Hand-over after the visit to the toy brand

The customer sells toys under its own name and has them made under contract. It wants a toy quadcopter with a camera and a soft hull round its four propellers, for beginners who will fly it into walls and furniture. It is a cheap product, and every gram and every assembly minute will be argued over. Volume is 120,000 a year.

What they need:

- Plan size 330 x 330 mm, to fit their carton. Height up to 100 mm.
- 120 g ready to fly.
- Six minutes of flight from one 3.7 V lithium cell, at an average draw of no more than 21 W.
- Lift of at least 1.4 times the weight on a half-spent cell, so that a beginner can still climb out of trouble.
- A bump against a flat wall must not reach a turning propeller.
- It should survive a flat fall of 1 m onto a hard floor.
- Use is indoors and in calm gardens, in dry winter rooms and in damp summers.
- The pilot must see from a distance which end is the nose. The brand's name goes on top, large.
- The camera records to a microSD card (15 x 11 x 1 mm), which a child can take out with the fingers. The view is set by hand, from level to at least 40 degrees down.

What it must work with: their handset (2.4 GHz) and their USB charging lead, both sold already. The lead ends in the mate of an A30 polarised two-pin battery plug, rated 15 A. The cell comes out for charging without tools.

Their returns desk sees many worn motors and broken propellers. Both must be replaceable at a bench with a screwdriver and a soldering iron, without scrapping the hull.

They have no preference for how or where the pieces are made.

The designer's answer:

**What the brief turns into**

Three load cases size the craft. In hover each rotor carries a quarter of the weight. In a bump the hull meets a wall at its outer edge. In a flat fall from 1 m each foot takes an estimated 20 N, still to be tested. Coordinates run from the middle of the rotors, with the feet at z = 0 and the nose at -x.

**Filling the 330 mm square with propeller**

1. *Four rotors at (±81, ±81), sweeping 133 mm.* For a given lift, the ideal power falls as the disc grows. At 35 g a rotor, the air moves at √(0.35 N / (2 x 1.2 x 0.0139 m²)) = 3.2 m/s, so 1.1 W of ideal power is enough. Propellers of 55 mm would need 2.4 times as much, and six minutes would be out of reach.

2. *Rings of 168 mm outside and 148 mm bore, overlapping by 6 mm where they meet.* They reach ±165 mm and use the whole square. A flat wall stops about 18 mm from the blade tips. The bore clears the tips by 7.7 mm, except beside the fuselage, where about 4 mm is left.

3. *Orange propellers at the nose, black at the tail.* This is meant to show the heading at no added weight.

**Getting torque from a small motor**

4. *A coreless brushed motor, 8.5 x 20 mm, geared 64:11.* The rotor needs about 4.3 mN m in hover and 8 at full throttle. The motor gives 0.77 mN m an ampere through 0.45 ohm.
   - Direct drive would take 4.3 / 0.77 = 5.6 A a motor in hover, 22 A in all, through a 15 A plug. At full throttle the resistance alone would need 10.4 A x 0.45 ohm = 4.7 V from a 3.7 V cell.
   - With the gear and 91% efficiency, hover takes 4.3 / 5.82 / 0.91 / 0.77 + 0.1 = 1.15 A and full throttle 2.1 A.

5. *Module 0.3 at 11.25 mm centres.* An acetal gear runs on a nylon pinion. The 2 mm steel shaft turns in two sintered bushes about 19 mm apart. Lift presses the gear's boss against the lower bush, so no separate thrust bearing is needed.

6. *One pod and one motor for all four corners.* Two rotors turn each way. The motor is reversible, so crossing its leads sets the direction, and only the propellers come in two hands.

**Keeping the crash loads out of the foam**

7. *Carbon booms to a centre frame, with the hull set on the frame.* The hull could carry the motors itself, but then foam would have to hold the shafts and take the landing. Moulded nylon arms would need a 5.7 mm solid square for 20 N x 93 mm at 60 MPa, about 12 g for four. Pultruded tube, 3 mm square with a 2 mm bore, weighs 2.6 g for four. It sees 20 x 93 / 3.6 mm³ = 515 MPa, about half of what such tube stands. The square section also keeps the rotor upright, and the bore carries the leads.

8. *A frame of ABS and polycarbonate, with channels up to 11.2 mm high.* Plain ABS would start to yield at about 18 N a foot, short of the 20 N of the fall. The blend is dearer and 0.6 g heavier, but yields at least a fifth higher. Each boom lies in 24 mm of channel, under two lips at its inner end and a screwed clamp at its outer end. The arm goes in from above with its plug already on.

9. *A hull of expanded polypropylene, 150 g/l, cored from below to a 3 mm shell.* Polypropylene foam springs back after a bump. A solid hull of this outline holds about half a litre, or 75 g; the shell weighs about 36 g. Three ties across the groove of each ring stiffen its exposed half.

10. *A formed canopy of 0.25 mm polystyrene.* It weighs 3 g and has room for the brand's name, which is to be printed on top in white, in a field of 80 x 20 mm. A moulded one with 0.8 mm walls would weigh about 10 g.

**The cell, the board and the view**

11. *A 650 mAh cell, 45 x 25 x 8 mm, in a tray under the frame.* It slides out toward the tail past a sprung side latch. The hook reaches in 2.8 mm and the spring is 23 mm long and 1.7 thick, so it strains 1.5 x 1.7 x 2.8 / 23² = 1.3%. A peg on the frame stops it from being overbent. The cell has 0.9 mm of height to swell.

12. *One flight board on top of the frame.* Each arm ends in a four-pin plug at a corner: two motor leads and two lamp leads. The 31 mm wire aerial, a quarter wave at 2.4 GHz, rises under the plastic canopy.

13. *A camera under the tray, in which only the lens head turns.* Tilting the whole case would move the card and its lead too. Two squeezed rubber rings hold the setting between stops at 0 and 45 degrees. The card stands 3 mm out of the case.

**Making 120,000 a year**

- Pods and pinions (PA6), frame (blend of ABS and polycarbonate), clamps, anchors, tray, camera case and lens head (ABS), main gears (acetal) and propellers (PP): injection moulded. The parts need draft, and the pod needs two slides for its foot and boom socket.
- Pod: nylon grows with damp, so it is conditioned first. The motor seat is then reamed to 8.4 mm for an 8.5 mm can.
- Hull: beads fused in a two-part mould, parted near the rings' lower edge, with mostly 2 degrees of draft.
- Canopy: vacuum formed, trimmed and pad printed.
- Shaft: headed from wire, knurled, ground and cross drilled.
- Motor cap: moulded in EPDM.
- Flight board: FR4, etched and reflowed.
- Bought: motors, tube, bushes, cell, connectors, lamps, lens module, recorder, memory card, aerial, rubber rings and 23 screws.

**Putting it together**

1. Press the bushes into the pod, the pinion onto the motor and the gear onto the shaft.
2. Pass the harness through the boom, glue the boom into the pod, and fit lamp, motor and cap. Solder the leads, crossed on the anticlockwise arms.
3. Push the shaft up through the bushes. Fit the propeller and its cross screw.
4. Lay each arm in its channel, slide it under the lips and clamp it.
5. Fit the board, arm plugs, foam anchors, battery socket, tray and camera.
6. Glue the hull to the anchors, using the frame as the jig. Tape on the canopy, then slide in the cell.

For service, a propeller comes off with one screw. A worn motor is unsoldered at two tags, its cap is pulled off, and it is pushed out from below. The hull and canopy come off together by four screws from underneath.

**Check against the brief**

The model that follows doesn't yet have the lighter foam, the smaller outline and the stronger channels and booms called for below, which hold up its release.

| Target | Verdict |
|---|---|
| 330 x 330 mm | Met only at nominal size, 330 x 330, with nothing left for scatter in the foam: the rings and the nose have to shrink by the moulder's tolerance, unless the customer's carton has play |
| Height up to 100 mm | Met, about 87 |
| 120 g | Missed: about 143 g estimated with leads |
| Six minutes | To be tested: 80% of 0.65 Ah at 5 A gives 6.2 minutes of steady hover, less in lively flight, so the weight has to come down first |
| 21 W average | To be tested: 5 A x 3.7 V = 18.5 W in hover |
| Lift 1.4 times weight | To be tested: an estimated 55 g a rotor on a sagging cell gives 220 / 143 = 1.54 |
| Wall bump | Met in shape for a flat wall, about 18 mm to the blades; how far the thin foam gives in a bump is to be tested |
| Flat fall of 1 m | To be tested: a frame of plain ABS would start to yield at about 18 N a foot, reached from about 0.8 m, and it must bear at least 20 / 18 = 1.11 times as much. The blend's 18 x 1.2 = 21.6 N clears the estimated 20 N by only 8%, and that estimate looks low: stopping 143 g within the 15 mm under the camera takes 1.4 J / 15 mm / 4 = 23 N a foot on average. The peak is higher still, so the load has to be worked out again, and the channels and booms strengthened to suit; then a drop test has to decide |
| Dry and damp rooms | To be tested: motor grip and shaft float |
| Nose visible, name on top | Nose to be tested from a distance, as the orange propellers blur when they turn; if they fade, the hull's nose needs colour too. The name has room on the canopy, but the lettering has to come from the brand, so the model shows none |
| View to 40 degrees down | Met, 45 |
| Card, handset and charging plug | Plug met; card to be tried by a child: 3 mm stand out to grip, but the cell's leads hang behind it and have to be pushed aside, or clipped up; radio link to be tested |
| Cell out without tools | Met: plug and latch yield to the fingers. How many changes the latch lasts at 1.3% strain is to be tested; a thinner spring would strain less |
| Motor and propeller replaceable | Propeller met; motor to be tested, as its press fit has to yield to hand tools; the spare has to come with its pinion on |
| Cheap product | Not costed: pieces, assembly minutes and moulds for 120,000 a year, with 480,000 pods, have to be priced before release |

The weak spots are known. The dense foam is the largest part of the overweight, and a lighter grade is the first thing to try. To shed 23 g, the same shell has to come down to 150 x (36 - 23) / 36 = 54 g/l, and its stiffness in a bump has to be tested. That leaves nothing to spare on an estimated weight, to which stronger channels and booms will add, so a finished craft has to be weighed too. Filling a 3 mm wall with beads must also be proved. In flight the blades' front edges stand up to 1.6 mm above the rings' 63 mm ridge, so the rings guard from the side and not from above. A child's fingers can reach the blades from above and below. Eight grilles, at a guessed 3 g each, would weigh 24 g, more than the lighter foam saves. Instead the board reads each motor's current, and stops all four when one draws over half of what it would at standstill on the same throttle for 0.2 s. A blocked rotor does so at any throttle, and its fuse alone would take seconds; a start from rest drops below half within an estimated 0.1 s. The pack warns to keep fingers, hair and eyes off the blades. What their first blow does to a finger has to be tested before release. Unplugging the cell is the only switch.

design.py (build123d, millimetres) builds the pieces and their assembly, and ends with product, the parts list, where each made piece names the folder of its shop programs. Part 1 of 2:

FILE: design.py
"""Foam-hull toy quadcopter, 330 mm, with camera. The nose is at -x, the craft's left side at -y."""

import functools
from math import acos, copysign, cos, hypot, pi, radians, sin, sqrt, tan

from build123d import *


UP = (Align.CENTER, Align.CENTER, Align.MIN)
DOWN = (Align.CENTER, Align.CENTER, Align.MAX)
DRAFT = 1  # moulded plastics
FINE_DRAFT = 0.6  # slim tubes and ribs
FOAM_DRAFT = 2

# Rotors: corner, angle of the blades, turn seen from above (1 anticlockwise)
ROTOR = 81
ROTORS = {"front left": ((-1, -1), -41, -1), "rear left": ((1, -1), 44, 1), "rear right": ((1, 1), -41, -1), "front right": ((-1, 1), 52, 1)}
ARM = hypot(ROTOR, ROTOR)
ARM_ANGLES = (225, 315, 45, 135)

# Hull
RING_OUT, RING_IN = 84, 74
RIDGE_OUT, RIDGE_IN = 80.3, 77.3
RING_BOTTOM, RING_CREASE, RING_TOP = 42, 55, 63
RING_ROUND = 1.5
HULL_PARTING = RING_BOTTOM + RING_ROUND
DECK_TOP = 57
WEB_EDGE, WEB_R, WEB_HALF, WEB_TOP, WEB_ROUND = 139, 58, 40, 53, 4
NOSE_TIP, NOSE_R, NOSE_ANGLE = 165, 143, 20
BROW_LONG, BROW_TOP, SPINE_X, SPINE_TOP = 15, 54, 92, 59
RIB_X, RIB_Y, RIB_Z, RIB_LONG, RIB_R, RIB_RISE = -143.5, 10, 52, 19, 6, 11
TAIL_EDGE, TAIL_HALF, TAIL_TOP, TAIL_ROUND = 156.5, 50, 54, 3
FIN_PITCH = 27
FIN = ((HULL_PARTING, 145, 15, 5), (52, 145.5, 14, 4.6), (56, 149, 9.5, 3.6), (58, 152, 3.5, 1.4))  # z, centre, half length, half width
# The hull is cored from below to a shell, which the lighter foam needs too: at 54 g/l a solid hull would still weigh 27 g
FOAM_WALL = 3
CEILING = DECK_TOP - FOAM_WALL
GROOVE_TOP, GROOVE_TIP, GROOVE_TIES = 57.4, 0.9, 3  # ties cross the groove in the exposed half of each ring
NECK_X, NECK_Y = 115, 96  # where the ceiling falls toward nose, tail and side webs
WELL_FRONT, WELL_REAR, WELL_RIM = -79, 101, 64  # under the canopy, which is taped to the rim
HATCH = ((34.5, 10), (18, 18.8), (-18, 18.8), (-27, 10))  # in the deck, for plugs and leads: x, half width
COLLAR_HIGH, COLLAR_PLAY = 1.5, 0.6  # round the pads of the anchors

# Canopy: x, half width, top
CANOPY = ((-84, 7, 66), (-65, 12, 77.5), (-46, 18.5, 84.5), (-27, 23.5, 86.5), (-8, 25, 87), (11, 24, 87),
          (30, 21.5, 85.5), (49, 17, 83), (68, 12, 79.5), (87, 10, 74), (106, 9.6, 65.5))
CANOPY_EDGE, CANOPY_WALL, CANOPY_TAPE, CANOPY_LEAN = 60, 0.25, 0.1, 5  # wall and tape

# Propeller: radius, lead of the front edge, chord, pitch angle, thickness
BLADE = ((1.4, 2.6, 5.6, 21, 1.8), (5, 5.6, 10.5, 21, 1.6), (14.5, 5.8, 19, 21, 1.3), (40, 5.4, 16, 19, 1.1), (64.5, 5, 13, 17, 1), (66, 3.8, 10.5, 17, 0.9))
BLADE_Z, BLADE_EDGE, BLADE_CAMBER = 61.5, 0.75, 0.04
SPINNER_D, SPINNER_FOOT_D, SPINNER_TOP, SPINNER_ROUND = 7.2, 6.6, 65, 1.5
CROSS_Z, CROSS_SEAT, CROSS_PILOT, CROSS_HEAD, CROSS_HOLE = 58, 2.8, 0.95, 2.6, 1.25  # cross screw
FLAT_X, FLAT_Z = 0.7, 59.3  # a flat at the shaft's tip lines up the cross holes

# Pod: x runs inboard from the propeller shaft
HOOP_R, HOOP_WALL, HOOP_BOTTOM, POD_DECK, POD_PLATE = 12.5, 1.4, 25.5, 30, 1.2
NECK_HALF, NECK_END, NECK_ROUND = 6.5, 21.3, 3.4
SPOKE, SPOKE_IN, SPOKE_OUT = 2, 4.4, 10.3
GUSSET, GUSSET_HIGH = 1.2, 3.5  # on the spokes
FOOT_HOOP, FOOT_BAR, FOOT_WALL, FOOT_ROUND = 3.6, 3.6, 1.3, 1.6
FOOT_SIDE_BAR = (3.4, 4.8)  # width at the hoop and at the root
TUBE_D, TUBE_TOP, TUBE_BORE = 6.2, 49.8, 3.6
SLEEVE_D, SLEEVE_TOP = 10.4, 47.5
SLIT, SLIT_Z = 3, 37  # two slits let the sleeve's mouth spring and the can cool; the closed band below them grips the motor
MOTOR_SEAT_D, SEAT_STOCK, SEAT_DRILL_D, SEAT_HOLE_D = 8.4, 0.05, 7.9, 5.6  # reamed once the nylon has taken up its water; the floor clears the tool's point
CHIMNEY_HALF, CHIMNEY_END, WIRE_WELL, WIRE_WAY = 3, 21, (16.8, 19.8, 1.9), 2.3  # well: from, to, half width
CHIMNEY_TOP = 43
SOCKET_END, SOCKET_SIDE, SOCKET_FLOOR = 32, 5.5, 21.5
LAMP_Z, LAMP_SEAT, LAMP_MOUTH, LAMP_D = 35.2, 23, 25, 3.8
CAP_D, CAP_SKIRT, CAP_ROOF, CAP_WINDOW, CAP_STRETCH = 12.4, 4.5, 1, 3, 0.4
CAP_EAR, CAP_EAR_AT = (2.4, 1.2, 1.8), (-2.2, 4.4)

# Boom
BOOM, BOOM_BORE, BOOM_Z, BOOM_ROOT = 3, 2, 40, 10
BOOM_LONG = ARM - SOCKET_FLOOR - BOOM_ROOT
BOOM_SEAT = BOOM + 0.06

# Drive
MOTOR_D, MOTOR_LONG, MOTOR_SHAFT, MOTOR_SHAFT_OUT, MOTOR_NOSE = 8.5, 20, 1, 5, 3
TAG, TAG_Y = (1, 0.3, 2.6), 2.3  # solder tags on the end cap
MODULE, PINION_TEETH, GEAR_TEETH, SHIFT, PRESSURE_ANGLE = 0.3, 11, 64, 0.3, 20
CENTRES = MODULE * (PINION_TEETH + GEAR_TEETH) / 2
PINION_THINNING, GEAR_THINNING, DEDENDUM = 0.015, 0.055, 1.4
SHAFT_D = 2
BUSH_D, BUSH_LONG, BUSH_FLANGE_D, BUSH_FLANGE = 4, 3, 5.2, 0.6
BUSH_SEAT_D = BUSH_D - 0.1  # as moulded; it opens as the nylon is conditioned
END_FLOAT = 0.5  # between the gear's boss and the lower bush; the chain scatters by 0.3, and damp takes 0.1
SPINNER_FOOT = TUBE_TOP + BUSH_FLANGE
PRESS = 0.06  # interference of the knurl in the gear
BUSH_SEAT_LIMITS, GEAR_BORE_LIMITS, PINION_BORE_LIMITS = (-0.05, 0.08), (-0.045, 0.02), (-0.045, 0.015)  # under and over, on the finished piece
BREAK = 0.2  # chamfers of bush and shaft
GEAR_WIDE, GEAR_WEB, GEAR_RIM_R, GEAR_BOSS_D, GEAR_BOSS, GEAR_RIM_TOP = 2, 1, 8, 4.6, 4, 3.7
GEAR_HOLES, GEAR_HOLE_D, GEAR_HOLE_R = 6, 4, 5.4
GEAR_Z = POD_DECK - POD_PLATE - BUSH_FLANGE - END_FLOAT - GEAR_BOSS
PINION_WIDE, PINION_Z, PINION_BORE = 4, 25.2, MOTOR_SHAFT - 0.04
SHAFT_HEAD_D, SHAFT_HEAD, SHAFT_LONG, KNURL_LONG = 3.2, 0.8, 38, 3.4
SHAFT_Z = GEAR_Z - SHAFT_HEAD
JOURNAL_D, SEAT_D = SHAFT_D - 0.04, SHAFT_D + PRESS

# Screws that form their thread in plastics
SCREW_D, SCREW_LONG, PILOT, CLEARANCE, BOSS_D = 1.7, 6, 1.3, 2, 3.7
CROSS_SCREW_D, CROSS_SCREW_LONG = 1.2, 6

# Centre frame: a cross of deep channels takes the booms, a cross of ribs the hull
WALL = 1.2
FRAME_TOP = BOOM_Z - BOOM / 2
FRAME_Z = FRAME_TOP - WALL
FRAME_HUB_R, FRAME_ARM, FRAME_RIB, GIRDER_TOP = 8, 4.6, 1.2, 48.5
SADDLE_END, SADDLE_WIDE, SADDLE_TOP, SADDLE_RAMP = 34, 5.4, 44.5, 8
LIP_R, LIP_LONG, LIP_SLIT, LIP_Z = 16, 4, 1.3, FRAME_TOP + BOOM_SEAT  # the boom's end slides under two lips, its leads pass between them
CLAMP_LONG, CLAMP_SPAN, CLAMP_GAP, CLAMP_THICK, CLAMP_TONGUE = 7, 8, 0.15, 2, BOOM - 0.1
CLAMP_R, CLAMP_TOP = SADDLE_END - CLAMP_LONG / 2, SADDLE_TOP + CLAMP_GAP + CLAMP_THICK
ANCHOR_X, ANCHOR_Y, ANCHOR_D, ANCHOR_PAD, ANCHOR_Z = 46, 32, 14, 1.1, 45
ANCHORS = ((-ANCHOR_X, 0), (ANCHOR_X, 0), (0, -ANCHOR_Y), (0, ANCHOR_Y))
TOWER_D, TOWER_BORE, TOWER_CUP = 5.7, 3.6, 1  # the screw's head lies deep in the tower, the anchor in its cup
POSTS = ((0, -17.4), (0, 17.4))
PEG_D, PEG_LONG = 2.8, 4.5  # under a clamp's boss; it stops the cell's latch before that is overbent
CAMERA_LEAD = (-24, 7)

# Cell and tray: the pack is 2 longer than its cell, and has room to swell by a tenth
CELL, CELL_X, CELL_PLAY, CELL_END_PLAY, CELL_SWELL = (45, 25, 8), 4, 0.5, 0.4, 0.9
CELL_Z = FRAME_Z - CELL_SWELL - CELL[2]
TRAY_FLOOR, TRAY_TOP, TRAY_REAR, TRAY_OPEN = 1, 35.4, 21, 4  # the front corners are open, to push the cell out
TRAY_Z, TRAY_FRONT = CELL_Z - TRAY_FLOOR, CELL_X - CELL[0] / 2 - CELL_END_PLAY
LATCH_ROOT, LATCH_THICK, LATCH_SLOT, HOOK, HOOK_LAND, HOOK_RAMP = 3.8, 1.6, 1.2, 2.8, 0.8, 35
EAR_D, EAR_LAP, EAR_HIGH, SKID_X, SKID_Y, SKID_LONG = 6.4, 4.5, WALL, 12, 8.5, 15
STOP_WIDE, STOP_LEAN, STOP_SCREW = 7, 5, (TRAY_FRONT - WALL - 2.6, 0)
POWER_AT, POWER_PLUG, POWER_SOCKET_LONG, POWER_LEAD_IN, POWER_PITCH, POWER_WIRE = (32, 5), (4, 6.8, 5.5), 8, 0.5, 2.6, 1.8

# Flight board
BOARD, BOARD_Z, BOARD_CORNER = (38, 35, 0.8), 51, 19.2
BOARD_TOP = BOARD_Z + BOARD[2]
BOARD_SCREWS, BOARD_PROPS, BOARD_KEY = ((0, -14), (0, 14)), ((-19.4, 0), (18.7, 0)), (19, 0)
ARM_SOCKET, ARM_PITCH, ARM_PIN_R, ARM_PIN_OFF, ARM_PIN_HOLE, ARM_GRIP = (3.8, 12.5, 6), 2.5, 16.4, 0.3, 0.95, 2.1  # JST EH, four pins
CAMERA_SOCKET, CAMERA_PITCH, CAMERA_PIN_X, CAMERA_PIN_OFF, CAMERA_PIN_HOLE = (3.5, 6, 4.5), 1.5, -16.6, 0.45, 0.73  # JST ZH, three pins
PLUG_GRIP = 1.5
POWER_PAD_X, POWER_PAD_PITCH, POWER_PAD_HOLE = 15.6, 4.6, 1.15
AERIAL_AT, AERIAL_D, AERIAL_RISE, AERIAL_LONG = (-1.6, -9), 0.7, 16, 31

# Camera
CASE_FRONT, CASE_REAR, CASE_WIDE, CASE_HALF_HIGH, CASE_WALL, CASE_ROUND = -9, 25, 20, 5, 1.1, 2.5
CASE_TOP = TRAY_Z - EAR_HIGH
LENS_X, LENS_Z, TILT = -4.2, CASE_TOP - CASE_HALF_HIGH, 45
HEAD_R, HEAD_WIDE, HEAD_NOSE, TRUNNION_D, TRUNNION_END = 3.8, 8, 5.5, 3, 6.3
RING_CORD, RING_GAP = 1, 0.8
CASE_SCREWS = ((3.2, -6.4), (3.2, 6.4))
LEAD_HOLE, LEAD_HOLE_X = (CAMERA_SOCKET[0] + 1, CAMERA_SOCKET[1] + 1), 5.5  # the camera's plug passes
SENSOR, SENSOR_X, LENS_D, LENS_LONG = (2.6, 4.5, 4.5), -2.8, 3.6, 2.4
RECORDER, RECORDER_X, RECORDER_Z = (18, 14.8, 0.8), 14.5, LENS_Z - 2.3
CARD, CARD_X, CARD_Z = (15, 11, 1), 20.5, LENS_Z - 1.1  # microSD; its end stands 3 out of the case, for the fingers


def slope(angle, run):
    return run * tan(radians(angle))


def corners(sketch, *points):
    """The vertices of a sketch that lie nearest to the points."""
    return [min(sketch.vertices(), key=lambda v: hypot(v.X - x, v.Y - y)) for x, y in points]


def mouth(d, size=0.3):
    """The chamfer at the mouth of a hole that runs from z = 0 upward."""
    return Solid.make_cone(d / 2 + size, d / 2 - 0.1, size + 0.1)


def arch(x, half, top, inset=0.0, foot=CANOPY_EDGE):
    """A section of the fuselage, inset from the canopy's outside, with drafted sides down to foot."""
    half, high = half - inset, top - CANOPY_EDGE - 1.1 * inset
    lean = Vector(sin(radians(CANOPY_LEAN)), cos(radians(CANOPY_LEAN)))
    with BuildSketch(Plane.YZ.offset(x)) as section:
        with BuildLine():
            crown = [(half * y, CANOPY_EDGE + high * z) for y, z in ((-1, 0), (-0.71, 0.71), (0, 1), (0.71, 0.71), (1, 0))]
            Spline(*crown, tangents=(lean, (lean.X, -lean.Y)), tangent_scalars=(1, 1))
            base = half + slope(FOAM_DRAFT / 2, CANOPY_EDGE - foot)
            Polyline(crown[-1], *([(base, foot), (-base, foot)] if foot < CANOPY_EDGE else []), crown[0])
        make_face()
    return section.sketch


def ring_profile(bore=False):
    """The ring's section, or the room that it encloses."""
    flare = slope(FOAM_DRAFT, RING_CREASE - HULL_PARTING)
    inner = [(RING_IN + RING_ROUND, RING_BOTTOM), (RING_IN, HULL_PARTING), (RING_IN + flare, RING_CREASE), (RIDGE_IN, RING_TOP)]
    outer = [(RIDGE_OUT, RING_TOP), (RING_OUT - flare, RING_CREASE), (RING_OUT, HULL_PARTING), (RING_OUT - RING_ROUND, RING_BOTTOM)]
    with BuildSketch(Plane.XZ) as profile:
        if bore:
            middle = (RIDGE_IN + RIDGE_OUT) / 2
            Polygon((0, RING_BOTTOM), (middle, RING_BOTTOM), (middle, RING_TOP), (0, RING_TOP), align=None)
        else:
            Polygon(*reversed(inner + outer), align=None)
            fillet(corners(profile.sketch_local, inner[-1], outer[0]), 0.8)
    return profile.sketch


def fuselage_plan(z, inset, rows=CANOPY):
    """The canopy's edge, inset and laid at z."""
    with BuildSketch(Plane.XY.offset(z)) as plan:
        with BuildLine():
            flanks = [Spline(*[(x, side * (half - inset)) for x, half, _ in rows]) for side in (-1, 1)]
            Line(flanks[0] @ 0, flanks[1] @ 0)
            Line(flanks[0] @ 1, flanks[1] @ 1)
        make_face()
    return plan.sketch


def nose_plane(angle):
    """The plane from which the nose is swept about the middle of its arc."""
    return Plane((NOSE_R - NOSE_TIP, 0, 0), (-cos(radians(angle)), sin(radians(angle)), 0), (sin(radians(angle)), cos(radians(angle)), 0))


@functools.cache
def hull_skin():
    with BuildPart() as ring:
        revolve(ring_profile(), Axis.Z)
    with BuildPart() as bore:
        revolve(ring_profile(bore=True), Axis.Z)
    with BuildPart() as side_web:
        with Locations((0, ROTOR, HULL_PARTING)):
            Box(2 * WEB_HALF, RING_IN, WEB_TOP - HULL_PARTING, align=(Align.CENTER, Align.MIN, Align.MIN))
        centre = WEB_EDGE + WEB_R
        with BuildSketch(Plane.XZ.offset(-centre)) as edge:
            brow = (WEB_R + slope(FOAM_DRAFT, WEB_TOP - HULL_PARTING), WEB_TOP - 0.2)
            Polygon((0, RING_BOTTOM), (WEB_R - slope(FOAM_DRAFT, RING_ROUND), RING_BOTTOM), brow, (WEB_R + 12, WEB_TOP + 0.2), (0, WEB_TOP + 5), align=None)
            fillet(corners(edge.sketch_local, brow), WEB_ROUND)
        revolve(axis=Axis((0, centre, 0), (0, 0, 1)), mode=Mode.SUBTRACT)
    with BuildPart() as nose:
        centre = NOSE_R - NOSE_TIP
        with BuildSketch(nose_plane(NOSE_ANGLE)):
            with BuildLine():
                root = SPINE_X + centre
                back = Line((NOSE_R - BROW_LONG, BROW_TOP), (root, SPINE_TOP))
                Spline((NOSE_R, HULL_PARTING), back @ 0, tangents=((-0.1, 1), back % 0))
                Polyline(back @ 1, (root, HULL_PARTING), (NOSE_R, HULL_PARTING))
            make_face()
        revolve(axis=Axis((centre, 0, 0), (0, 0, 1)), revolution_arc=2 * NOSE_ANGLE)
        for side in (-1, 1):
            lie = Plane((RIB_X, side * RIB_Y, RIB_Z), (cos(radians(RIB_RISE)), 0, sin(radians(RIB_RISE))), (0, 1, 0))
            with BuildSketch(lie):
                Ellipse(RIB_LONG, RIB_R)
                split(bisect_by=Plane.XZ, keep=Keep.BOTTOM)
            revolve(axis=Axis(lie.origin, lie.x_dir))
    with BuildPart() as tail:
        with BuildSketch(Plane.XZ) as side_view:
            brow = (TAIL_EDGE - slope(FOAM_DRAFT, TAIL_TOP - HULL_PARTING), TAIL_TOP)
            Polygon((SPINE_X, HULL_PARTING), (TAIL_EDGE, HULL_PARTING), brow, (SPINE_X, SPINE_TOP), align=None)
            fillet(corners(side_view.sketch_local, brow), TAIL_ROUND)
        extrude(amount=TAIL_HALF, both=True)
        for y in (-FIN_PITCH, 0, FIN_PITCH):
            for z, x, long, wide in FIN:
                with BuildSketch(Plane((x, y, z))):
                    Ellipse(long, wide)
            loft()
    with BuildPart() as skin:
        with Locations((0, 0, HULL_PARTING)):
            Box(2 * SPINE_X + 2, 2 * ROTOR + 2, DECK_TOP - HULL_PARTING, align=UP)
        add([side_web.part, mirror(side_web.part, Plane.XZ, mode=Mode.PRIVATE), nose.part, tail.part])
        with GridLocations(2 * ROTOR, 2 * ROTOR, 2, 2):
            add(bore.part, mode=Mode.SUBTRACT)
        for place in GridLocations(2 * ROTOR, 2 * ROTOR, 2, 2).locations:
            add(place * ring.part)
        # the ridges dip where the canopy's skirt crosses them
        loft([fuselage_plan(z, -gap, CANOPY[1:-2]) for z, gap in ((CANOPY_EDGE - 0.2, 0.7), (RING_TOP + 1, 2.5))], mode=Mode.SUBTRACT)
        loft([arch(*row, CANOPY_WALL + CANOPY_TAPE, HULL_PARTING) for row in CANOPY])
    return skin.part


def hull_room():
    """What is cored out of the hull from below."""
    low, middle = RING_BOTTOM - 1, (RING_IN + RING_OUT) / 2
    lean = lambda z: FOAM_WALL + slope(FOAM_DRAFT, z - HULL_PARTING)
    with BuildPart() as groove:
        with BuildSketch(Plane.XZ):
            flank = [(middle - RING_IN - lean(z), z) for z in (low, RING_CREASE - 0.5)] + [(GROOVE_TIP / 2, GROOVE_TOP)]
            Polygon(*[(middle + half, z) for half, z in flank], *[(middle - half, z) for half, z in reversed(flank)], align=None)
        revolve(axis=Axis.Z)
        with BuildSketch(Plane.XY.offset(low)):
            with PolarLocations(middle, GROOVE_TIES, -45, 135):
                Rectangle(RING_OUT - RING_IN, FOAM_WALL)
        extrude(amount=RING_TOP - low, taper=-DRAFT, mode=Mode.SUBTRACT)
    with BuildPart() as grooves:
        with PolarLocations(ARM, 4, 45):
            add(groove.part)
        loft([fuselage_plan(z, -gap) for z, gap in ((CEILING, 2), (RING_TOP, 3))], mode=Mode.SUBTRACT)
    with BuildPart() as webs:
        with BuildSketch(Plane.YZ):
            roof = WEB_TOP - FOAM_WALL - 0.2
            half = [(WEB_EDGE + 12, low), (WEB_EDGE + 12, roof), (NECK_Y + 2, roof), (NECK_Y, CEILING)]
            Polygon(*half, *[(-y, z) for y, z in reversed(half)], align=None)
        extrude(amount=WEB_HALF - 6, both=True)
        with Locations(*[(0, side * (WEB_EDGE + WEB_R), low) for side in (-1, 1)]):
            Cone(WEB_R + lean(low), WEB_R + lean(CEILING) + 0.3, CEILING - low, align=UP, mode=Mode.SUBTRACT)
        with BuildSketch(Plane.XZ):
            roof = TAIL_TOP - FOAM_WALL
            Polygon((-NECK_X + 5, low), (TAIL_EDGE - lean(low), low), (TAIL_EDGE - lean(roof), roof), (NECK_X, CEILING), (-NECK_X + 5, CEILING), align=None)
        extrude(amount=TAIL_HALF - FOAM_WALL, both=True)
        centre = NOSE_R - NOSE_TIP
        with BuildSketch(nose_plane(NOSE_ANGLE - 0.3)):
            with BuildLine():
                back = Line((NOSE_R - BROW_LONG, BROW_TOP - FOAM_WALL), (NECK_X + centre - 10, CEILING + 0.8))
                brow = Spline((NOSE_R - FOAM_WALL, HULL_PARTING - 0.5), back @ 0, tangents=((-0.1, 1), back % 0))
                Polyline(back @ 1, ((back @ 1).X, low), (NOSE_R - FOAM_WALL + 0.2, low), brow @ 0)
            make_face()
        revolve(axis=Axis((centre, 0, 0), (0, 0, 1)), revolution_arc=2 * NOSE_ANGLE - 0.6)
        split(bisect_by=Plane.XY.offset(CEILING), keep=Keep.BOTTOM)
        with GridLocations(2 * ROTOR, 2 * ROTOR, 2, 2):
            Cylinder(middle, RING_TOP, align=UP, mode=Mode.SUBTRACT)
    with BuildPart() as room:
        add([grooves.part, webs.part])
        loft([fuselage_plan(z, lean(z) + 0.1) for z in (low, CEILING)])
    return room.part


def hatch_plan():
    with BuildSketch(Plane.XY.offset(CEILING)) as plan:
        Polygon(*HATCH, *[(x, -y) for x, y in reversed(HATCH)], align=None)
        fillet(plan.vertices(), 3)
    return plan.sketch


def make_hull():
    top = max(row[2] for row in CANOPY) + 1
    with BuildPart() as span:
        with BuildSketch(Plane.XZ):
            run = slope(FOAM_DRAFT, top - DECK_TOP)
            Polygon((WELL_FRONT, DECK_TOP), (WELL_REAR, DECK_TOP), (WELL_REAR + run, top), (WELL_FRONT - run, top), align=None)
        extrude(amount=TAIL_HALF, both=True)
    with BuildPart() as well:
        inset = FOAM_WALL + CANOPY_WALL + CANOPY_TAPE
        loft([fuselage_plan(z, inset + slope(FOAM_DRAFT, CANOPY_EDGE - z)) for z in (DECK_TOP - 1, WELL_RIM + 1)])
        with Locations((0, 0, WELL_RIM)):
            Box(2 * NECK_X, 2 * WEB_HALF, top - WELL_RIM, align=UP)
        add(span.part, mode=Mode.INTERSECT)
    with BuildPart() as hull:
        add(hull_skin())
        add(hull_room(), mode=Mode.SUBTRACT)
        add(well.part, mode=Mode.SUBTRACT)
        extrude(hatch_plan(), FOAM_WALL, taper=-FOAM_DRAFT, mode=Mode.SUBTRACT)
        pocket = ANCHOR_D / 2 + COLLAR_PLAY
        with Locations(*[(x, y, CEILING) for x, y in ANCHORS]):
            Cone(pocket + FOAM_WALL, pocket + FOAM_WALL + 0.2, COLLAR_HIGH, align=DOWN)
            Cone(pocket + 0.5, pocket, COLLAR_HIGH, align=DOWN, mode=Mode.SUBTRACT)
    return hull.part


def make_canopy():
    with BuildPart() as canopy:
        loft([arch(*row) for row in CANOPY])
        loft([arch(*row, CANOPY_WALL, CANOPY_EDGE - 1) for row in CANOPY], mode=Mode.SUBTRACT)
    return canopy.part


def camber_line(row, turn):
    """Front edge, crown and rear edge of a blade's section, as (y, z)."""
    _, lead, chord, pitch, _ = row
    wide = chord * cos(radians(pitch))
    at = lambda y, lift=0.0: (turn * y, BLADE_Z + slope(pitch, y) + lift)
    return at(lead), at(lead - wide / 2, BLADE_CAMBER * chord), at(lead - wide)


def blade_section(row, turn):
    front, crown, rear = (Vector(p) for p in camber_line(row, turn))
    edge, middle = Vector(0, max(BLADE_EDGE, row[4] - 0.7) / 2), Vector(0, row[4] / 2)
    with BuildSketch(Plane.YZ.offset(row[0])) as section:
        with BuildLine():
            ThreePointArc(front + edge, crown + middle, rear + edge)
            Line(rear + edge, rear - edge)
            ThreePointArc(rear - edge, crown - middle, front - edge)
            Line(front - edge, front + edge)
        make_face()
    return section.sketch


@functools.cache
def propeller(turn):
    with BuildPart() as blade:
        loft([blade_section(row, turn) for row in BLADE], ruled=True)
    with BuildPart() as prop:
        with BuildSketch(Plane.XZ) as hub:
            shoulder = (SPINNER_D / 2 - 0.1, SPINNER_TOP)
            Polygon((0, SPINNER_FOOT), (SPINNER_FOOT_D / 2, SPINNER_FOOT), (SPINNER_D / 2, BLADE_Z), shoulder, (0, SPINNER_TOP), align=None)
            fillet(corners(hub.sketch_local, shoulder), SPINNER_ROUND)
        revolve(axis=Axis.Z)
        with PolarLocations(0, 2):
            add(blade.part)
        # the bore's floor and flat seat on the shaft's tip; the spinner is cored from above against sink
        with Locations((0, 0, SPINNER_FOOT)):
            Cylinder(JOURNAL_D / 2 + 0.01, SHAFT_Z + SHAFT_LONG - SPINNER_FOOT, align=UP, mode=Mode.SUBTRACT)
            add(mouth(JOURNAL_D + 0.02), mode=Mode.SUBTRACT)
        with Locations((FLAT_X + 0.03, 0, FLAT_Z + 0.2)):
            Box(1, JOURNAL_D, SHAFT_Z + SHAFT_LONG - FLAT_Z, align=(Align.MIN, Align.CENTER, Align.MIN))
        with Locations((0, 0, SPINNER_TOP)):
            Cone(0.7, 0.8, 3, align=DOWN, mode=Mode.SUBTRACT)
        with Locations(Plane((0, CROSS_SEAT, CROSS_Z), z_dir=(0, 1, 0))):
            Cylinder(CROSS_HEAD / 2, 2, align=UP, mode=Mode.SUBTRACT)
            Cylinder(CROSS_PILOT / 2, SPINNER_D, align=DOWN, mode=Mode.SUBTRACT)
    return prop.part


def make_propeller_cw():
    return propeller(-1)


def make_propeller_ccw():
    with BuildPart() as prop:
        add(mirror(propeller(-1), Plane.XZ, mode=Mode.PRIVATE))
    return prop.part


def hoop_plan(inset=0.0):
    """The guard round gear and pinion."""
    with BuildSketch() as plan:
        Circle(HOOP_R - inset)
        RectangleRounded(NECK_END - inset, 2 * (NECK_HALF - inset), NECK_ROUND - inset, align=(Align.MIN, Align.CENTER))
        waist = NECK_HALF - inset
        fillet(corners(plan.sketch_local, (10, waist), (10, -waist)), 6 + inset)
    return plan.sketch


def foot_bore(z):
    return HOOP_R - HOOP_WALL + slope(FINE_DRAFT, HOOP_BOTTOM - z)


def foot_end():
    """The drafted plane in which the half-round foot ends; the foot lies before it."""
    return Plane((0, 0, HOOP_BOTTOM), (0, 1, 0), (-1, 0, slope(FINE_DRAFT, 1)))


def pod_moulding():
    with BuildPart() as window:
        with BuildSketch(Plane.XZ) as side_view:
            far, low, high = -HOOP_R - 3, FOOT_HOOP, HOOP_BOTTOM - 1
            Polygon((far, low - 0.3), (-FOOT_SIDE_BAR[0], low), (-FOOT_SIDE_BAR[1], high), (far, high + 0.3), align=None)
            fillet(side_view.vertices().sort_by(Axis.X)[-2:], FOOT_ROUND)
        extrude(amount=-HOOP_R - 2)
        with BuildSketch(Plane.YZ):
            with Locations((FOOT_BAR / 2, low - 0.4)):
                RectangleRounded(2 * HOOP_R, high - low + 0.8, FOOT_ROUND + 0.4, align=(Align.MIN, Align.MIN))
        extrude(amount=far, mode=Mode.INTERSECT)
    with BuildPart() as foot:
        with BuildSketch(Plane.YZ):
            bars = [(foot_bore(z) + FOOT_WALL, z) for z in (FOOT_HOOP + 3, HOOP_BOTTOM)]
            Polygon((foot_bore(0), 0), (HOOP_R - 0.3, 0), (HOOP_R, 0.4), (HOOP_R, FOOT_HOOP + 1), *bars, (foot_bore(HOOP_BOTTOM), HOOP_BOTTOM), align=None)
        revolve(axis=Axis.Z, revolution_arc=180)
        add([window.part, mirror(window.part, Plane.XZ, mode=Mode.PRIVATE)], mode=Mode.SUBTRACT)
        split(bisect_by=foot_end(), keep=Keep.TOP)
    with BuildPart() as gusset:
        with BuildSketch(Plane.XZ):
            Polygon((TUBE_D / 2 - 0.3, 0), (HOOP_R - 1, 0), (HOOP_R - 1, 0.3), (TUBE_D / 2 - 0.3, GUSSET_HIGH), align=None)
        extrude(amount=GUSSET / 2, both=True)
        with BuildSketch():
            Rectangle(2 * HOOP_R, GUSSET)
        extrude(amount=GUSSET_HIGH, taper=DRAFT, mode=Mode.INTERSECT)
    with BuildPart() as pod:
        # guard, deck and spokes
        for inset, top, mode in ((0, POD_DECK, Mode.ADD), (HOOP_WALL, POD_DECK - POD_PLATE, Mode.SUBTRACT)):
            loft([Pos(Z=z) * hoop_plan(inset + slope(DRAFT, z - HOOP_BOTTOM)) for z in (HOOP_BOTTOM, top)], ruled=True, mode=mode)
        with BuildSketch(Plane.XY.offset(POD_DECK)) as openings:
            Circle(SPOKE_OUT)
            Circle(SPOKE_IN, mode=Mode.SUBTRACT)
            Rectangle(2 * HOOP_R, SPOKE, mode=Mode.SUBTRACT)
            Rectangle(SPOKE, 2 * HOOP_R, mode=Mode.SUBTRACT)
            with Locations((CENTRES, 0)):
                Circle(NECK_HALF, mode=Mode.SUBTRACT)
            with Locations((CENTRES / 2, 0)):
                Rectangle(CENTRES, 2 * SPOKE, mode=Mode.SUBTRACT)
            fillet(openings.vertices(), 0.5)
        extrude(amount=-POD_PLATE, mode=Mode.SUBTRACT)
        add(foot.part)
        # bearing tube, motor sleeve and the web between them
        with Locations((0, 0, POD_DECK)):
            Cone(TUBE_D / 2 + slope(FINE_DRAFT, TUBE_TOP - POD_DECK), TUBE_D / 2, TUBE_TOP - POD_DECK, align=UP)
            with PolarLocations(0, 3, 90, 270):
                add(gusset.part)
        sleeve = SLEEVE_TOP - POD_DECK
        with Locations((CENTRES, 0, POD_DECK)):
            Cone(SLEEVE_D / 2 + slope(FINE_DRAFT, sleeve), SLEEVE_D / 2, sleeve, align=UP)
        with BuildSketch(Plane.XY.offset(POD_DECK)):
            Rectangle(CENTRES, 1.4, align=(Align.MIN, Align.CENTER))
        extrude(amount=14, taper=FINE_DRAFT)
        # wire well, boom socket and lamp holder
        with BuildSketch(Plane.XY.offset(POD_DECK)):
            with Locations((CENTRES, 0)):
                Rectangle(CHIMNEY_END - CENTRES, 2 * CHIMNEY_HALF + 0.3, align=(Align.MIN, Align.CENTER))
        extrude(amount=CHIMNEY_TOP - POD_DECK, taper=FINE_DRAFT)
        with BuildSketch(Plane.YZ.offset(WIRE_WELL[1])):
            with Locations((0, BOOM_Z)):
                RectangleRounded(SOCKET_SIDE, SOCKET_SIDE, 0.9)
        extrude(amount=SOCKET_END - WIRE_WELL[1], taper=DRAFT)
        with BuildSketch(Plane.YZ.offset(WIRE_WELL[1])):
            with Locations((0, LAMP_Z + 2)):
                SlotCenterToCenter(4, 2 * CHIMNEY_HALF - 0.2, rotation=90)
        extrude(amount=LAMP_MOUTH - WIRE_WELL[1], taper=DRAFT)
        # seats of the bushes, from both ends
        half = (TUBE_TOP - POD_DECK + POD_PLATE) / 2
        with Locations((0, 0, POD_DECK - POD_PLATE), Location((0, 0, TUBE_TOP), (180, 0, 0))):
            Cone(TUBE_BORE / 2, TUBE_BORE / 2 - slope(FINE_DRAFT, half), half, align=UP, mode=Mode.SUBTRACT)
            Cylinder(BUSH_SEAT_D / 2, BUSH_LONG - 0.3, align=UP, mode=Mode.SUBTRACT)
            add(mouth(BUSH_SEAT_D, 0.25), mode=Mode.SUBTRACT)
        # bore of the motor's sleeve, with stock for the reamer, and its slits
        bore = MOTOR_SEAT_D / 2 - SEAT_STOCK - slope(FINE_DRAFT, sleeve)
        with BuildSketch(Plane.XZ) as slit:
            flare = SLIT / 2 + slope(DRAFT, SLEEVE_TOP - SLIT_Z)
            Polygon((CENTRES - SLIT / 2, SLIT_Z), (CENTRES + SLIT / 2, SLIT_Z), (CENTRES + flare, SLEEVE_TOP), (CENTRES - flare, SLEEVE_TOP), align=None)
            fillet(slit.vertices().group_by(Axis.Y)[0], 0.8)
        extrude(amount=NECK_HALF, both=True, mode=Mode.SUBTRACT)
        with Locations(Location((CENTRES, 0, SLEEVE_TOP), (180, 0, 0))):
            add(mouth(MOTOR_SEAT_D - 0.1, 0.3), mode=Mode.SUBTRACT)
        with Locations((CENTRES, 0, POD_DECK)):
            Cone(bore, bore + slope(FINE_DRAFT, sleeve), sleeve, align=UP, mode=Mode.SUBTRACT)
            Cone(SEAT_HOLE_D / 2, SEAT_HOLE_D / 2 + 0.05, POD_PLATE, align=DOWN, mode=Mode.SUBTRACT)
            relief = SEAT_DRILL_D / 2
            Cone(SEAT_HOLE_D / 2, relief, slope(31, relief - SEAT_HOLE_D / 2), align=DOWN, mode=Mode.SUBTRACT)
        with BuildSketch(Plane.XY.offset(CHIMNEY_TOP)):
            with Locations((WIRE_WELL[0], 0)):
                RectangleRounded(WIRE_WELL[1] - WIRE_WELL[0], 2 * WIRE_WELL[2], 0.5, align=(Align.MIN, Align.CENTER))
        extrude(amount=POD_DECK - POD_PLATE - CHIMNEY_TOP, taper=FINE_DRAFT, mode=Mode.SUBTRACT)
        add(pod_side_core(), mode=Mode.SUBTRACT)
        # the leads' way is open above, so that they leave the boom straight and in sight
        with Locations((SOCKET_FLOOR, 0, BOOM_Z)):
            Box(SOCKET_FLOOR - WIRE_WELL[1] + 0.3, WIRE_WAY, CHIMNEY_TOP - BOOM_Z, align=(Align.MAX, Align.CENTER, Align.MIN), mode=Mode.SUBTRACT)
    return pod.part


def make_pod():
    with BuildPart() as pod:
        add(pod_moulding())
        with Locations((CENTRES, 0, POD_DECK)):
            Cylinder(MOTOR_SEAT_D / 2, SLEEVE_TOP - POD_DECK, align=UP, mode=Mode.SUBTRACT)
    return pod.part


def pod_side_core():
    """The holes for boom, leads and lamp, which open inboard."""
    start = WIRE_WELL[1] - 0.3
    with BuildPart() as holes:
        with Locations(Plane((SOCKET_END, 0, BOOM_Z), (0, 1, 0), (-1, 0, 0))):
            Box(BOOM_SEAT, BOOM_SEAT, SOCKET_END - SOCKET_FLOOR, align=UP)
            Box(WIRE_WAY, WIRE_WAY, SOCKET_END - start, align=UP)
        with BuildSketch(Plane.YZ.offset(SOCKET_END)):
            with Locations((0, BOOM_Z)):
                Rectangle(BOOM_SEAT + 0.6, BOOM_SEAT + 0.6)
        extrude(amount=-0.6, taper=30)
        with Locations(Plane((LAMP_MOUTH, 0, LAMP_Z), (0, 1, 0), (-1, 0, 0))):
            Cylinder(LAMP_D / 2 + 0.05, LAMP_MOUTH - LAMP_SEAT, align=UP)
            Cylinder(1.6, LAMP_MOUTH - start, align=UP)
            add(mouth(LAMP_D + 0.1, 0.2))
    return holes.part


def make_motor_cap():  # a soft boot, stretched over both can and sleeve, that keeps the motor from turning or rising; it pulls off by its ears
    with BuildPart() as cap:
        with BuildSketch(Plane.XZ) as section:
            can, sleeve, step = (MOTOR_D - CAP_STRETCH) / 2, (SLEEVE_D - CAP_STRETCH) / 2, SLEEVE_TOP - POD_DECK - MOTOR_LONG + 0.2
            shoulder = (CAP_D / 2 - 0.15, CAP_ROOF)
            Polygon((0, 0), (can, 0), (can + 0.04, step), (sleeve, step), (sleeve + 0.04, 0.4 - CAP_SKIRT), (sleeve + 0.4, -CAP_SKIRT), (CAP_D / 2, -CAP_SKIRT),
                    shoulder, (0, CAP_ROOF), align=None)
            fillet(corners(section.sketch_local, shoulder), 0.6)
        revolve(axis=Axis.Z)
        with BuildSketch(Plane.XY.offset(CAP_ROOF - 0.5)):
            with Locations(*[Location((CAP_EAR_AT[0], side * CAP_EAR_AT[1]), side * 27) for side in (-1, 1)]):
                SlotOverall(*CAP_EAR[:2])
        extrude(amount=CAP_EAR[2] + 0.5, taper=FOAM_DRAFT)
        with Locations((0, -TAG_Y, 0), (0, TAG_Y, 0)):
            Cylinder(CAP_WINDOW / 2, CAP_ROOF, align=UP, mode=Mode.SUBTRACT)
    return cap.part


def gear_outline(teeth, shift, thinning):
    """Involute teeth, one of them on +x, thinned for backlash."""
    angle, pitch = radians(PRESSURE_ANGLE), MODULE * teeth / 2
    base, tip, root = pitch * cos(angle), pitch + MODULE * (1 + shift), pitch - MODULE * (DEDENDUM - shift)
    involute = lambda a: tan(a) - a
    half = lambda r: (pi / 2 + 2 * shift * tan(angle) - thinning / MODULE) / teeth + involute(angle) - involute(acos(min(1, base / r)))
    at = lambda r, tooth, side: (r * cos(2 * pi * tooth / teeth + side * half(r)), r * sin(2 * pi * tooth / teeth + side * half(r)))
    start, edges = max(base, root), []
    for tooth in range(teeth):
        for side in (-1, 1):
            edges.append(Edge.make_three_point_arc(*[at(r, tooth, side) for r in (start, (start + tip) / 2, tip)]))
            if root < base:
                edges.append(Edge.make_line(at(root, tooth, side), at(base, tooth, side)))
        edges += [Edge.make_line(at(tip, tooth, -1), at(tip, tooth, 1)), Edge.make_line(at(root, tooth, 1), at(root, tooth + 1, -1))]
    return Face(Wire(edges))


def make_main_gear():  # its boss is the thrust face against the lower bush
    with BuildPart() as gear:
        extrude(Pos(Z=GEAR_RIM_TOP - GEAR_WIDE) * gear_outline(GEAR_TEETH, -SHIFT, GEAR_THINNING), GEAR_WIDE, dir=(0, 0, 1))
        recess = (GEAR_WIDE - GEAR_WEB) / 2
        with Locations((0, 0, GEAR_RIM_TOP - GEAR_WIDE), Location((0, 0, GEAR_RIM_TOP), (180, 0, 0))):
            Cone(GEAR_RIM_R + 0.1, GEAR_RIM_R, recess, align=UP, mode=Mode.SUBTRACT)
        Cylinder(GEAR_BOSS_D / 2, GEAR_BOSS, align=UP)
        with PolarLocations(GEAR_HOLE_R, GEAR_HOLES):
            Hole(GEAR_HOLE_D / 2)
        Hole(SHAFT_D / 2)
        add(mouth(SHAFT_D), mode=Mode.SUBTRACT)
    return gear.part


def make_pinion():
    with BuildPart() as pinion:
        extrude(gear_outline(PINION_TEETH, SHIFT, PINION_THINNING), PINION_WIDE, dir=(0, 0, 1))
        Hole(PINION_BORE / 2)
        with Locations(Location((0, 0, PINION_WIDE), (180, 0, 0))):
            add(mouth(PINION_BORE, 0.15), mode=Mode.SUBTRACT)
    return pinion.part


def shaft_profile(journal=JOURNAL_D):
    """Radius and height along the propeller shaft: head, knurled seat of the gear, journal."""
    head, seat, knurl_end = SHAFT_HEAD_D / 2, SEAT_D / 2, SHAFT_HEAD + KNURL_LONG
    return [(head - BREAK, 0), (head, BREAK), (head, SHAFT_HEAD), (seat + BREAK, SHAFT_HEAD), (seat, SHAFT_HEAD + BREAK), (seat, knurl_end),
            (journal / 2, knurl_end + BREAK), (journal / 2, SHAFT_LONG - 2 * BREAK), (journal / 2 - BREAK, SHAFT_LONG)]


def make_propeller_shaft():  # the gear is pressed down onto the head, which takes the pressing force and the lift
    with BuildPart() as shaft:
        with BuildSketch(Plane.XZ):
            Polygon((0, 0), *shaft_profile(), (0, SHAFT_LONG), align=None)
        revolve(axis=Axis.Z)
        with Locations((FLAT_X, 0, FLAT_Z - SHAFT_Z)):
            Box(SHAFT_D, SHAFT_D, SHAFT_D, align=(Align.MIN, Align.CENTER, Align.MIN), mode=Mode.SUBTRACT)
        with Locations(Plane((0, 0, CROSS_Z - SHAFT_Z), z_dir=(0, 1, 0))):
            Hole(CROSS_HOLE / 2)
    return shaft.part


def boss(at, z, high, d=BOSS_D):
    """A drafted boss that stands on z, or hangs from it."""
    return Solid.make_cone(d / 2 + slope(DRAFT, abs(high)), d / 2, abs(high), Plane((*at, z), z_dir=(0, 0, high)))


def lip_core():
    """The pin that comes through the channel's floor to form the underside of the lips."""
    with BuildPart() as pin:
        with BuildSketch(Plane.XZ):
            half, run = LIP_LONG / 2, slope(6, LIP_Z - FRAME_Z)
            Polygon((LIP_R - half - run, FRAME_Z), (LIP_R + half + run, FRAME_Z), (LIP_R + half + 0.1, LIP_Z), (LIP_R - half - 0.1, LIP_Z), align=None)
        extrude(amount=SADDLE_WIDE / 2, both=True)
        with BuildSketch(Plane.XY.offset(LIP_Z)):
            Rectangle(2 * SADDLE_END, BOOM_SEAT + 0.1)
        extrude(amount=FRAME_Z - LIP_Z, taper=-FINE_DRAFT, mode=Mode.INTERSECT)
    return pin.part


def socket_core():
    """The pocket of the battery socket, which opens downward; its slit end leans, as a lead-in."""
    with BuildPart() as pocket:
        for z, play, lean in ((FRAME_Z, 0.1, POWER_LEAD_IN), (FRAME_Z + POWER_SOCKET_LONG, 0.02, 0)):
            with BuildSketch(Plane((POWER_AT[0], POWER_AT[1] + lean / 2, z))):
                Rectangle(POWER_PLUG[0] + 2 * play, POWER_PLUG[1] + 2 * play + lean)
        loft()
    return pocket.part


def frame_arm(reach, wide, tip, ramp):
    """A drafted wall from the middle out to reach, whose top falls along the ramp (from, to) to the tip's height."""
    with BuildPart() as arm:
        with BuildSketch(Plane.XY.offset(FRAME_TOP)):
            Rectangle(reach, wide, align=(Align.MIN, Align.CENTER))
        extrude(amount=GIRDER_TOP - FRAME_TOP, taper=FINE_DRAFT)
        with BuildSketch(Plane.XZ):
            Polygon((ramp[0], GIRDER_TOP), (ramp[1], tip), (reach + 1, tip), (reach + 1, GIRDER_TOP), align=None)
        extrude(amount=wide, both=True, mode=Mode.SUBTRACT)
    return arm.part


def make_centre_frame():
    ramp_end = SADDLE_END - CLAMP_LONG - 0.5
    with BuildPart() as saddle:
        add(frame_arm(SADDLE_END, SADDLE_WIDE, SADDLE_TOP, (ramp_end - SADDLE_RAMP, ramp_end)))
        add([boss((CLAMP_R, y), FRAME_TOP, SADDLE_TOP - FRAME_TOP) for y in pin_row(2, CLAMP_SPAN)])
    with BuildPart() as channel:
        with BuildSketch(Plane.YZ):
            flank = [(BOOM_SEAT / 2 + slope(FINE_DRAFT, z - FRAME_TOP), z) for z in (FRAME_TOP, GIRDER_TOP)]
            Polygon(*flank, *[(-y, z) for y, z in reversed(flank)], align=None)
        extrude(amount=SADDLE_END + 1)
        # the crossing channel's wall runs through; then the boom's stop and the lips
        with BuildSketch(Plane.XY.offset(FRAME_TOP)):
            Rectangle(SADDLE_WIDE, SADDLE_WIDE)
        extrude(amount=GIRDER_TOP - FRAME_TOP, taper=FINE_DRAFT, mode=Mode.SUBTRACT)
        with Locations(*[(BOOM_ROOT, y, FRAME_TOP) for y in pin_row(2, WIRE_WAY + 1)]):
            Box(WALL, 1, BOOM - 0.2, align=(Align.MAX, Align.CENTER, Align.MIN), mode=Mode.SUBTRACT)
        with Locations(*[(LIP_R, y, LIP_Z) for y in pin_row(2, LIP_SLIT + 1.5)]):
            Box(LIP_LONG, 1.5, WALL, align=UP, mode=Mode.SUBTRACT)
        add(lip_core())
    clamp_screws = [(p * Pos(CLAMP_R, y)).position for p in PolarLocations(0, 4, 45).locations for y in pin_row(2, CLAMP_SPAN)]
    sleeve, sleeve_at = (POWER_PLUG[0] + 2.3, POWER_PLUG[1] + 2.3 + POWER_LEAD_IN), (POWER_AT[0], POWER_AT[1] + POWER_LEAD_IN / 2)
    cup = ANCHOR_Z + TOWER_CUP
    tower_foot = TOWER_D + 2 * slope(DRAFT, cup - FRAME_TOP)
    with BuildPart() as frame:
        with BuildSketch(Plane.XY.offset(FRAME_Z)):
            Circle(FRAME_HUB_R)
            Rectangle(2 * ANCHOR_X, FRAME_ARM)
            Rectangle(FRAME_ARM, 2 * ANCHOR_Y)
            with PolarLocations(0, 2, 45, 180):
                Rectangle(2 * SADDLE_END, SADDLE_WIDE)
            with PolarLocations(CLAMP_R, 4, 45):
                SlotCenterToCenter(CLAMP_SPAN, BOSS_D + 0.4, rotation=90)
            with Locations(*ANCHORS):
                Circle(tower_foot / 2)
            with Locations(sleeve_at):
                RectangleRounded(*sleeve, 1)
        extrude(amount=WALL)
        # ribs to the towers of the anchors, channels of the booms
        for reach, turn in ((ANCHOR_X, 0), (ANCHOR_Y, 90)):
            with PolarLocations(0, 2, turn):
                add(frame_arm(reach, FRAME_RIB, ANCHOR_Z, (reach / 3, reach - TOWER_D / 2)))
        add([boss(at, FRAME_TOP, cup - FRAME_TOP, TOWER_D) for at in ANCHORS])
        with PolarLocations(0, 4, 45):
            add(saddle.part)
        with PolarLocations(0, 4, 45):
            add(channel.part, mode=Mode.SUBTRACT)
        with BuildSketch(Plane.XY.offset(FRAME_TOP)):
            Rectangle(BOOM_SEAT, BOOM_SEAT, rotation=45)
        extrude(amount=GIRDER_TOP - FRAME_TOP, taper=-FINE_DRAFT, mode=Mode.SUBTRACT)
        # bosses, props and key of the board; posts, boss and peg of the tray
        add([boss(at, FRAME_TOP, BOARD_Z - FRAME_TOP) for at in BOARD_SCREWS])
        with BuildSketch(Plane.XY.offset(FRAME_TOP)):
            with Locations(*BOARD_PROPS):
                SlotOverall(3.2, 2.2)
        extrude(amount=BOARD_Z - FRAME_TOP, taper=FINE_DRAFT)
        add(boss(BOARD_KEY, BOARD_Z, BOARD[2], 1.5))
        add([boss(at, FRAME_Z, TRAY_Z - FRAME_Z) for at in POSTS])
        add(boss(STOP_SCREW, FRAME_TOP, SCREW_LONG - 0.5))
        add(boss(tuple((Rot(0, 0, ARM_ANGLES[1]) * Pos(CLAMP_R, CLAMP_SPAN / 2)).position)[:2], FRAME_Z, -PEG_LONG, PEG_D))
        # sleeve of the battery socket, slit at one end for the pigtail
        with BuildSketch(Plane.XY.offset(FRAME_TOP)):
            with Locations(sleeve_at):
                RectangleRounded(*sleeve, 1)
        extrude(amount=POWER_SOCKET_LONG + 1 - WALL, taper=FINE_DRAFT)
        add(socket_core(), mode=Mode.SUBTRACT)
        with BuildSketch(Plane.XY.offset(FRAME_Z)):
            with Locations((POWER_AT[0], POWER_AT[1] - POWER_PITCH)):
                Rectangle(POWER_WIRE + 0.2, sleeve[1], align=(Align.CENTER, Align.MIN))
        extrude(amount=POWER_SOCKET_LONG + 1, taper=-FINE_DRAFT, mode=Mode.SUBTRACT)
        # holes of the screws
        with Locations(*[(p.X, p.Y, SADDLE_TOP) for p in clamp_screws], *[(x, y, BOARD_Z) for x, y in BOARD_SCREWS]):
            Cone(PILOT / 2 - 0.04, PILOT / 2 + 0.03, SCREW_LONG, align=DOWN, mode=Mode.SUBTRACT)
        with Locations(*[(x, y, TRAY_Z) for x, y in POSTS], (*STOP_SCREW, FRAME_Z)):
            Cone(PILOT / 2 + 0.03, PILOT / 2 - 0.04, SCREW_LONG - 0.4, align=UP, mode=Mode.SUBTRACT)
        with Locations(*[(x, y, FRAME_Z) for x, y in BOARD_SCREWS]):
            Cone(0.9, 0.8, BOARD_Z - FRAME_Z - SCREW_LONG - WALL, align=UP, mode=Mode.SUBTRACT)
        with Locations(*[(x, y, FRAME_Z) for x, y in ANCHORS]):
            Cone(TOWER_BORE / 2 + 0.1, TOWER_BORE / 2, ANCHOR_Z - WALL - FRAME_Z, align=UP, mode=Mode.SUBTRACT)
            Cylinder(CLEARANCE / 2, ANCHOR_Z - FRAME_Z, align=UP, mode=Mode.SUBTRACT)
        with Locations(*[(x, y, ANCHOR_Z) for x, y in ANCHORS]):
            Cone(BOSS_D / 2 + 0.05, BOSS_D / 2 + 0.2, TOWER_CUP, align=UP, mode=Mode.SUBTRACT)
    return frame.part


def make_boom_clamp():  # its tongue enters the channel and presses the boom onto the floor
    with BuildPart() as clamp:
        with BuildSketch():
            RectangleRounded(CLAMP_LONG, SADDLE_WIDE + 1, 0.8)
            SlotCenterToCenter(CLAMP_SPAN, BOSS_D + 0.9, rotation=90)
        extrude(amount=-CLAMP_THICK, taper=DRAFT)
        with BuildSketch(Plane.XY.offset(-CLAMP_THICK)):
            RectangleRounded(CLAMP_LONG - 0.4, CLAMP_TONGUE + 0.1, 0.4)
        extrude(amount=FRAME_TOP + BOOM - CLAMP_TOP + CLAMP_THICK, taper=DRAFT)
        chamfer(clamp.edges().group_by(Axis.Z)[0], 0.3)
        with GridLocations(0, CLAMP_SPAN, 1, 2):
            Hole(CLEARANCE / 2)
    return clamp.part


def make_foam_anchor():
    high = CEILING - ANCHOR_Z
    with BuildPart() as gusset:
        with BuildSketch(Plane.XZ):
            half = [(BOSS_D / 2 - 0.3, TOWER_CUP + 2), (ANCHOR_D / 2 - 1, high - ANCHOR_PAD - 0.4), (ANCHOR_D / 2 - 1.05, high - ANCHOR_PAD)]
            Polygon(*half, *[(-x, z) for x, z in reversed(half)], align=None)
        extrude(amount=ANCHOR_PAD, both=True)
        with BuildSketch(Plane.XY.offset(high)):
            Rectangle(ANCHOR_D, ANCHOR_PAD)
        extrude(amount=-high, taper=FINE_DRAFT, mode=Mode.INTERSECT)
    with BuildPart() as anchor:
        with Locations((0, 0, high)):
            Cylinder(ANCHOR_D / 2, ANCHOR_PAD, align=DOWN)
        add(boss((0, 0), high - ANCHOR_PAD, ANCHOR_PAD - high))
        with PolarLocations(0, 2, 0, 180):
            add(gusset.part)
        Hole(PILOT / 2)
    return anchor.part

def stop_outline():
    """The tray's front wall, seen from ahead."""
    foot = STOP_WIDE / 2 + slope(STOP_LEAN, FRAME_Z - TRAY_Z)
    with BuildSketch(Plane.YZ.offset(TRAY_FRONT)) as outline:
        Polygon((-foot, TRAY_Z), (foot, TRAY_Z), (STOP_WIDE / 2, FRAME_Z), (-STOP_WIDE / 2, FRAME_Z), align=None)
    return outline.sketch


def make_battery_tray():
    half, catch = CELL[1] / 2 + CELL_PLAY, CELL_X + CELL[0] / 2 + CELL_END_PLAY
    start, tip = TRAY_FRONT + TRAY_OPEN, catch + HOOK_LAND + HOOK / tan(radians(HOOK_RAMP))
    with BuildPart() as stop:
        with BuildSketch(Plane.XZ):
            lean, face, end = slope(FINE_DRAFT, FRAME_Z - TRAY_Z), TRAY_FRONT - WALL, STOP_SCREW[0] - 2.6
            Polygon((TRAY_FRONT, TRAY_Z), (TRAY_FRONT - lean, FRAME_Z), (end + 0.05, FRAME_Z), (end, FRAME_Z - WALL), (face - lean, FRAME_Z - WALL), (face, TRAY_Z), align=None)
        extrude(amount=STOP_WIDE, both=True)
        extrude(stop_outline(), end - TRAY_FRONT, mode=Mode.INTERSECT)
        with Locations((*STOP_SCREW, FRAME_Z)):
            Cylinder(CLEARANCE / 2, WALL, align=DOWN, mode=Mode.SUBTRACT)
    with BuildPart() as tray:
        # floor, with windows that let the cell cool and a slot beside the latch
        with BuildSketch(Plane.XY.offset(TRAY_Z)):
            Polygon((TRAY_FRONT - 0.5, -STOP_WIDE / 2), (start, -half - 0.5), (LATCH_ROOT, -half - 0.5), (LATCH_ROOT, LATCH_SLOT - half), (TRAY_REAR, LATCH_SLOT - half),
                    (TRAY_REAR, half + 0.5), (start, half + 0.5), (TRAY_FRONT - 0.5, STOP_WIDE / 2), align=None)
            with Locations((-7.5, 0)):
                with GridLocations(0, 12, 1, 2):
                    RectangleRounded(10, 9, 1.5, mode=Mode.SUBTRACT)
            with Locations((SKID_X - 1.5, 0)):
                RectangleRounded(SKID_LONG, 11, 1.5, mode=Mode.SUBTRACT)
        extrude(amount=TRAY_FLOOR)
        # right wall; the left one runs on as a sprung latch, whose hook takes the cell's whole height
        with BuildSketch(Plane.XY.offset(TRAY_Z)):
            with Locations((start, half)):
                Rectangle(TRAY_REAR - start, WALL, align=Align.MIN)
            outside = -half - LATCH_THICK - 0.1
            Polygon((start, -half), (start, outside), (tip, outside), (tip, -half), (catch + HOOK_LAND, HOOK - half), (catch, HOOK - half), (catch, -half), align=None)
        extrude(amount=TRAY_TOP - TRAY_Z, taper=FINE_DRAFT)
        add(stop.part)
        # ears that take the ends of the frame's posts, and skids that keep the camera clear of its leads
        with BuildSketch(Plane.XY.offset(TRAY_Z)):
            with Locations(*[(x, y - copysign(EAR_LAP / 2, y)) for x, y in POSTS]):
                SlotCenterToCenter(EAR_LAP, EAR_D, rotation=90)
            with Locations((SKID_X, -SKID_Y), (SKID_X, SKID_Y)):
                SlotOverall(SKID_LONG, 1)
        extrude(amount=-EAR_HIGH, taper=DRAFT)
        with Locations(*[(x, y, TRAY_Z) for x, y in POSTS]):
            Cylinder(EAR_D / 2, TRAY_FLOOR, align=UP)
            Cone(BOSS_D / 2 + 0.1, BOSS_D / 2 + 0.3, TRAY_FLOOR, align=UP, mode=Mode.SUBTRACT)
            Cylinder(CLEARANCE / 2, WALL, align=DOWN, mode=Mode.SUBTRACT)
    return tray.part


def board_outline():
    x, y, cut = BOARD[0] / 2, BOARD[1] / 2, BOARD_CORNER * sqrt(2)
    return [(x, y_) for y_ in (x - cut, cut - x)] + [(cut - y, y), (y - cut, y), (-x, cut - x), (-x, x - cut), (y - cut, -y), (cut - y, -y)]


def pin_row(count, pitch):
    return [(k - (count - 1) / 2) * pitch for k in range(count)]


def make_flight_board():
    with BuildPart() as board:
        with BuildSketch():
            Polygon(*board_outline(), align=None)
            with Locations(BOARD_KEY):
                Circle(1, mode=Mode.SUBTRACT)
            with Locations(*BOARD_SCREWS):
                Circle(CLEARANCE / 2, mode=Mode.SUBTRACT)
            with PolarLocations(ARM_PIN_R, 4, 45):
                with GridLocations(0, ARM_PITCH, 1, 4):
                    Circle(ARM_PIN_HOLE / 2, mode=Mode.SUBTRACT)
            with Locations(*[(CAMERA_PIN_X, y) for y in pin_row(3, CAMERA_PITCH)]):
                Circle(CAMERA_PIN_HOLE / 2, mode=Mode.SUBTRACT)
            with Locations(*[(POWER_PAD_X, y) for y in pin_row(2, POWER_PAD_PITCH)]):
                Circle(POWER_PAD_HOLE / 2, mode=Mode.SUBTRACT)
            with Locations(AERIAL_AT):
                Circle(AERIAL_D / 2 + 0.05, mode=Mode.SUBTRACT)
        extrude(amount=BOARD[2])
    return board.part


def case_plan(inset=0.0):
    with BuildSketch() as plan:
        with Locations(((CASE_FRONT + CASE_REAR) / 2, 0)):
            RectangleRounded(CASE_REAR - CASE_FRONT - 2 * inset, CASE_WIDE - 2 * inset, CASE_ROUND - inset)
    return plan.sketch


@functools.cache
def camera_shell(side):
    """Half of the camera's case above (1) or below (-1) the lens axis, with the cheeks that carry the head."""
    deep, gap = CASE_HALF_HIGH - CASE_WALL, HEAD_WIDE / 2 + RING_GAP
    outside, inside = case_plan(), case_plan(CASE_WALL)
    with BuildPart() as shell:
        extrude(outside, side * CASE_HALF_HIGH, taper=-side * DRAFT)
        extrude(inside, side * deep, taper=DRAFT, mode=Mode.SUBTRACT)
        with BuildSketch(Plane.XY.offset(side * deep)):
            with Locations((CASE_FRONT + CASE_WALL / 2, 0)):
                Rectangle(LENS_X + HEAD_R - CASE_FRONT, 2 * (gap + CASE_WALL + 0.1), align=(Align.MIN, Align.CENTER))
        extrude(amount=-side * deep, taper=FINE_DRAFT)
        with BuildSketch():
            with Locations((CASE_FRONT, 0)):
                Rectangle(2 * (LENS_X + HEAD_R - CASE_FRONT + 1), 2 * gap)
        extrude(amount=side * deep, taper=FINE_DRAFT, mode=Mode.SUBTRACT)
        with Locations(Plane((LENS_X, 0, 0), z_dir=(0, 1, 0))):
            Cylinder(TRUNNION_D / 2 + 0.1, 2 * TRUNNION_END + 0.4, mode=Mode.SUBTRACT)
    return shell.part


def make_camera_top():
    deep = CASE_HALF_HIGH - CASE_WALL
    with BuildPart() as top:
        add(camera_shell(1))
        with BuildSketch(Plane.XY.offset(deep)):
            SlotCenterToCenter(2 * POSTS[1][1], EAR_D, rotation=90)
        extrude(amount=CASE_WALL)
        with BuildSketch(Plane.XY.offset(deep)):
            with Locations(*POSTS):
                Circle(CLEARANCE / 2)
            with Locations((LEAD_HOLE_X, 0)):
                RectangleRounded(*LEAD_HOLE, 0.8)
        extrude(amount=CASE_WALL, mode=Mode.SUBTRACT)
        add([boss(at, deep, -2 * deep, BOSS_D - 0.2) for at in CASE_SCREWS])
        with Locations(*[(x, y, -deep) for x, y in CASE_SCREWS]):
            Cylinder(PILOT / 2, SCREW_LONG + 1, align=UP, mode=Mode.SUBTRACT)
        # the head's level stop
        with Locations((CASE_FRONT + 0.8, 0, deep)):
            Box(1.2, HEAD_WIDE - 2, deep - HEAD_R + 0.03, align=DOWN)
    return top.part
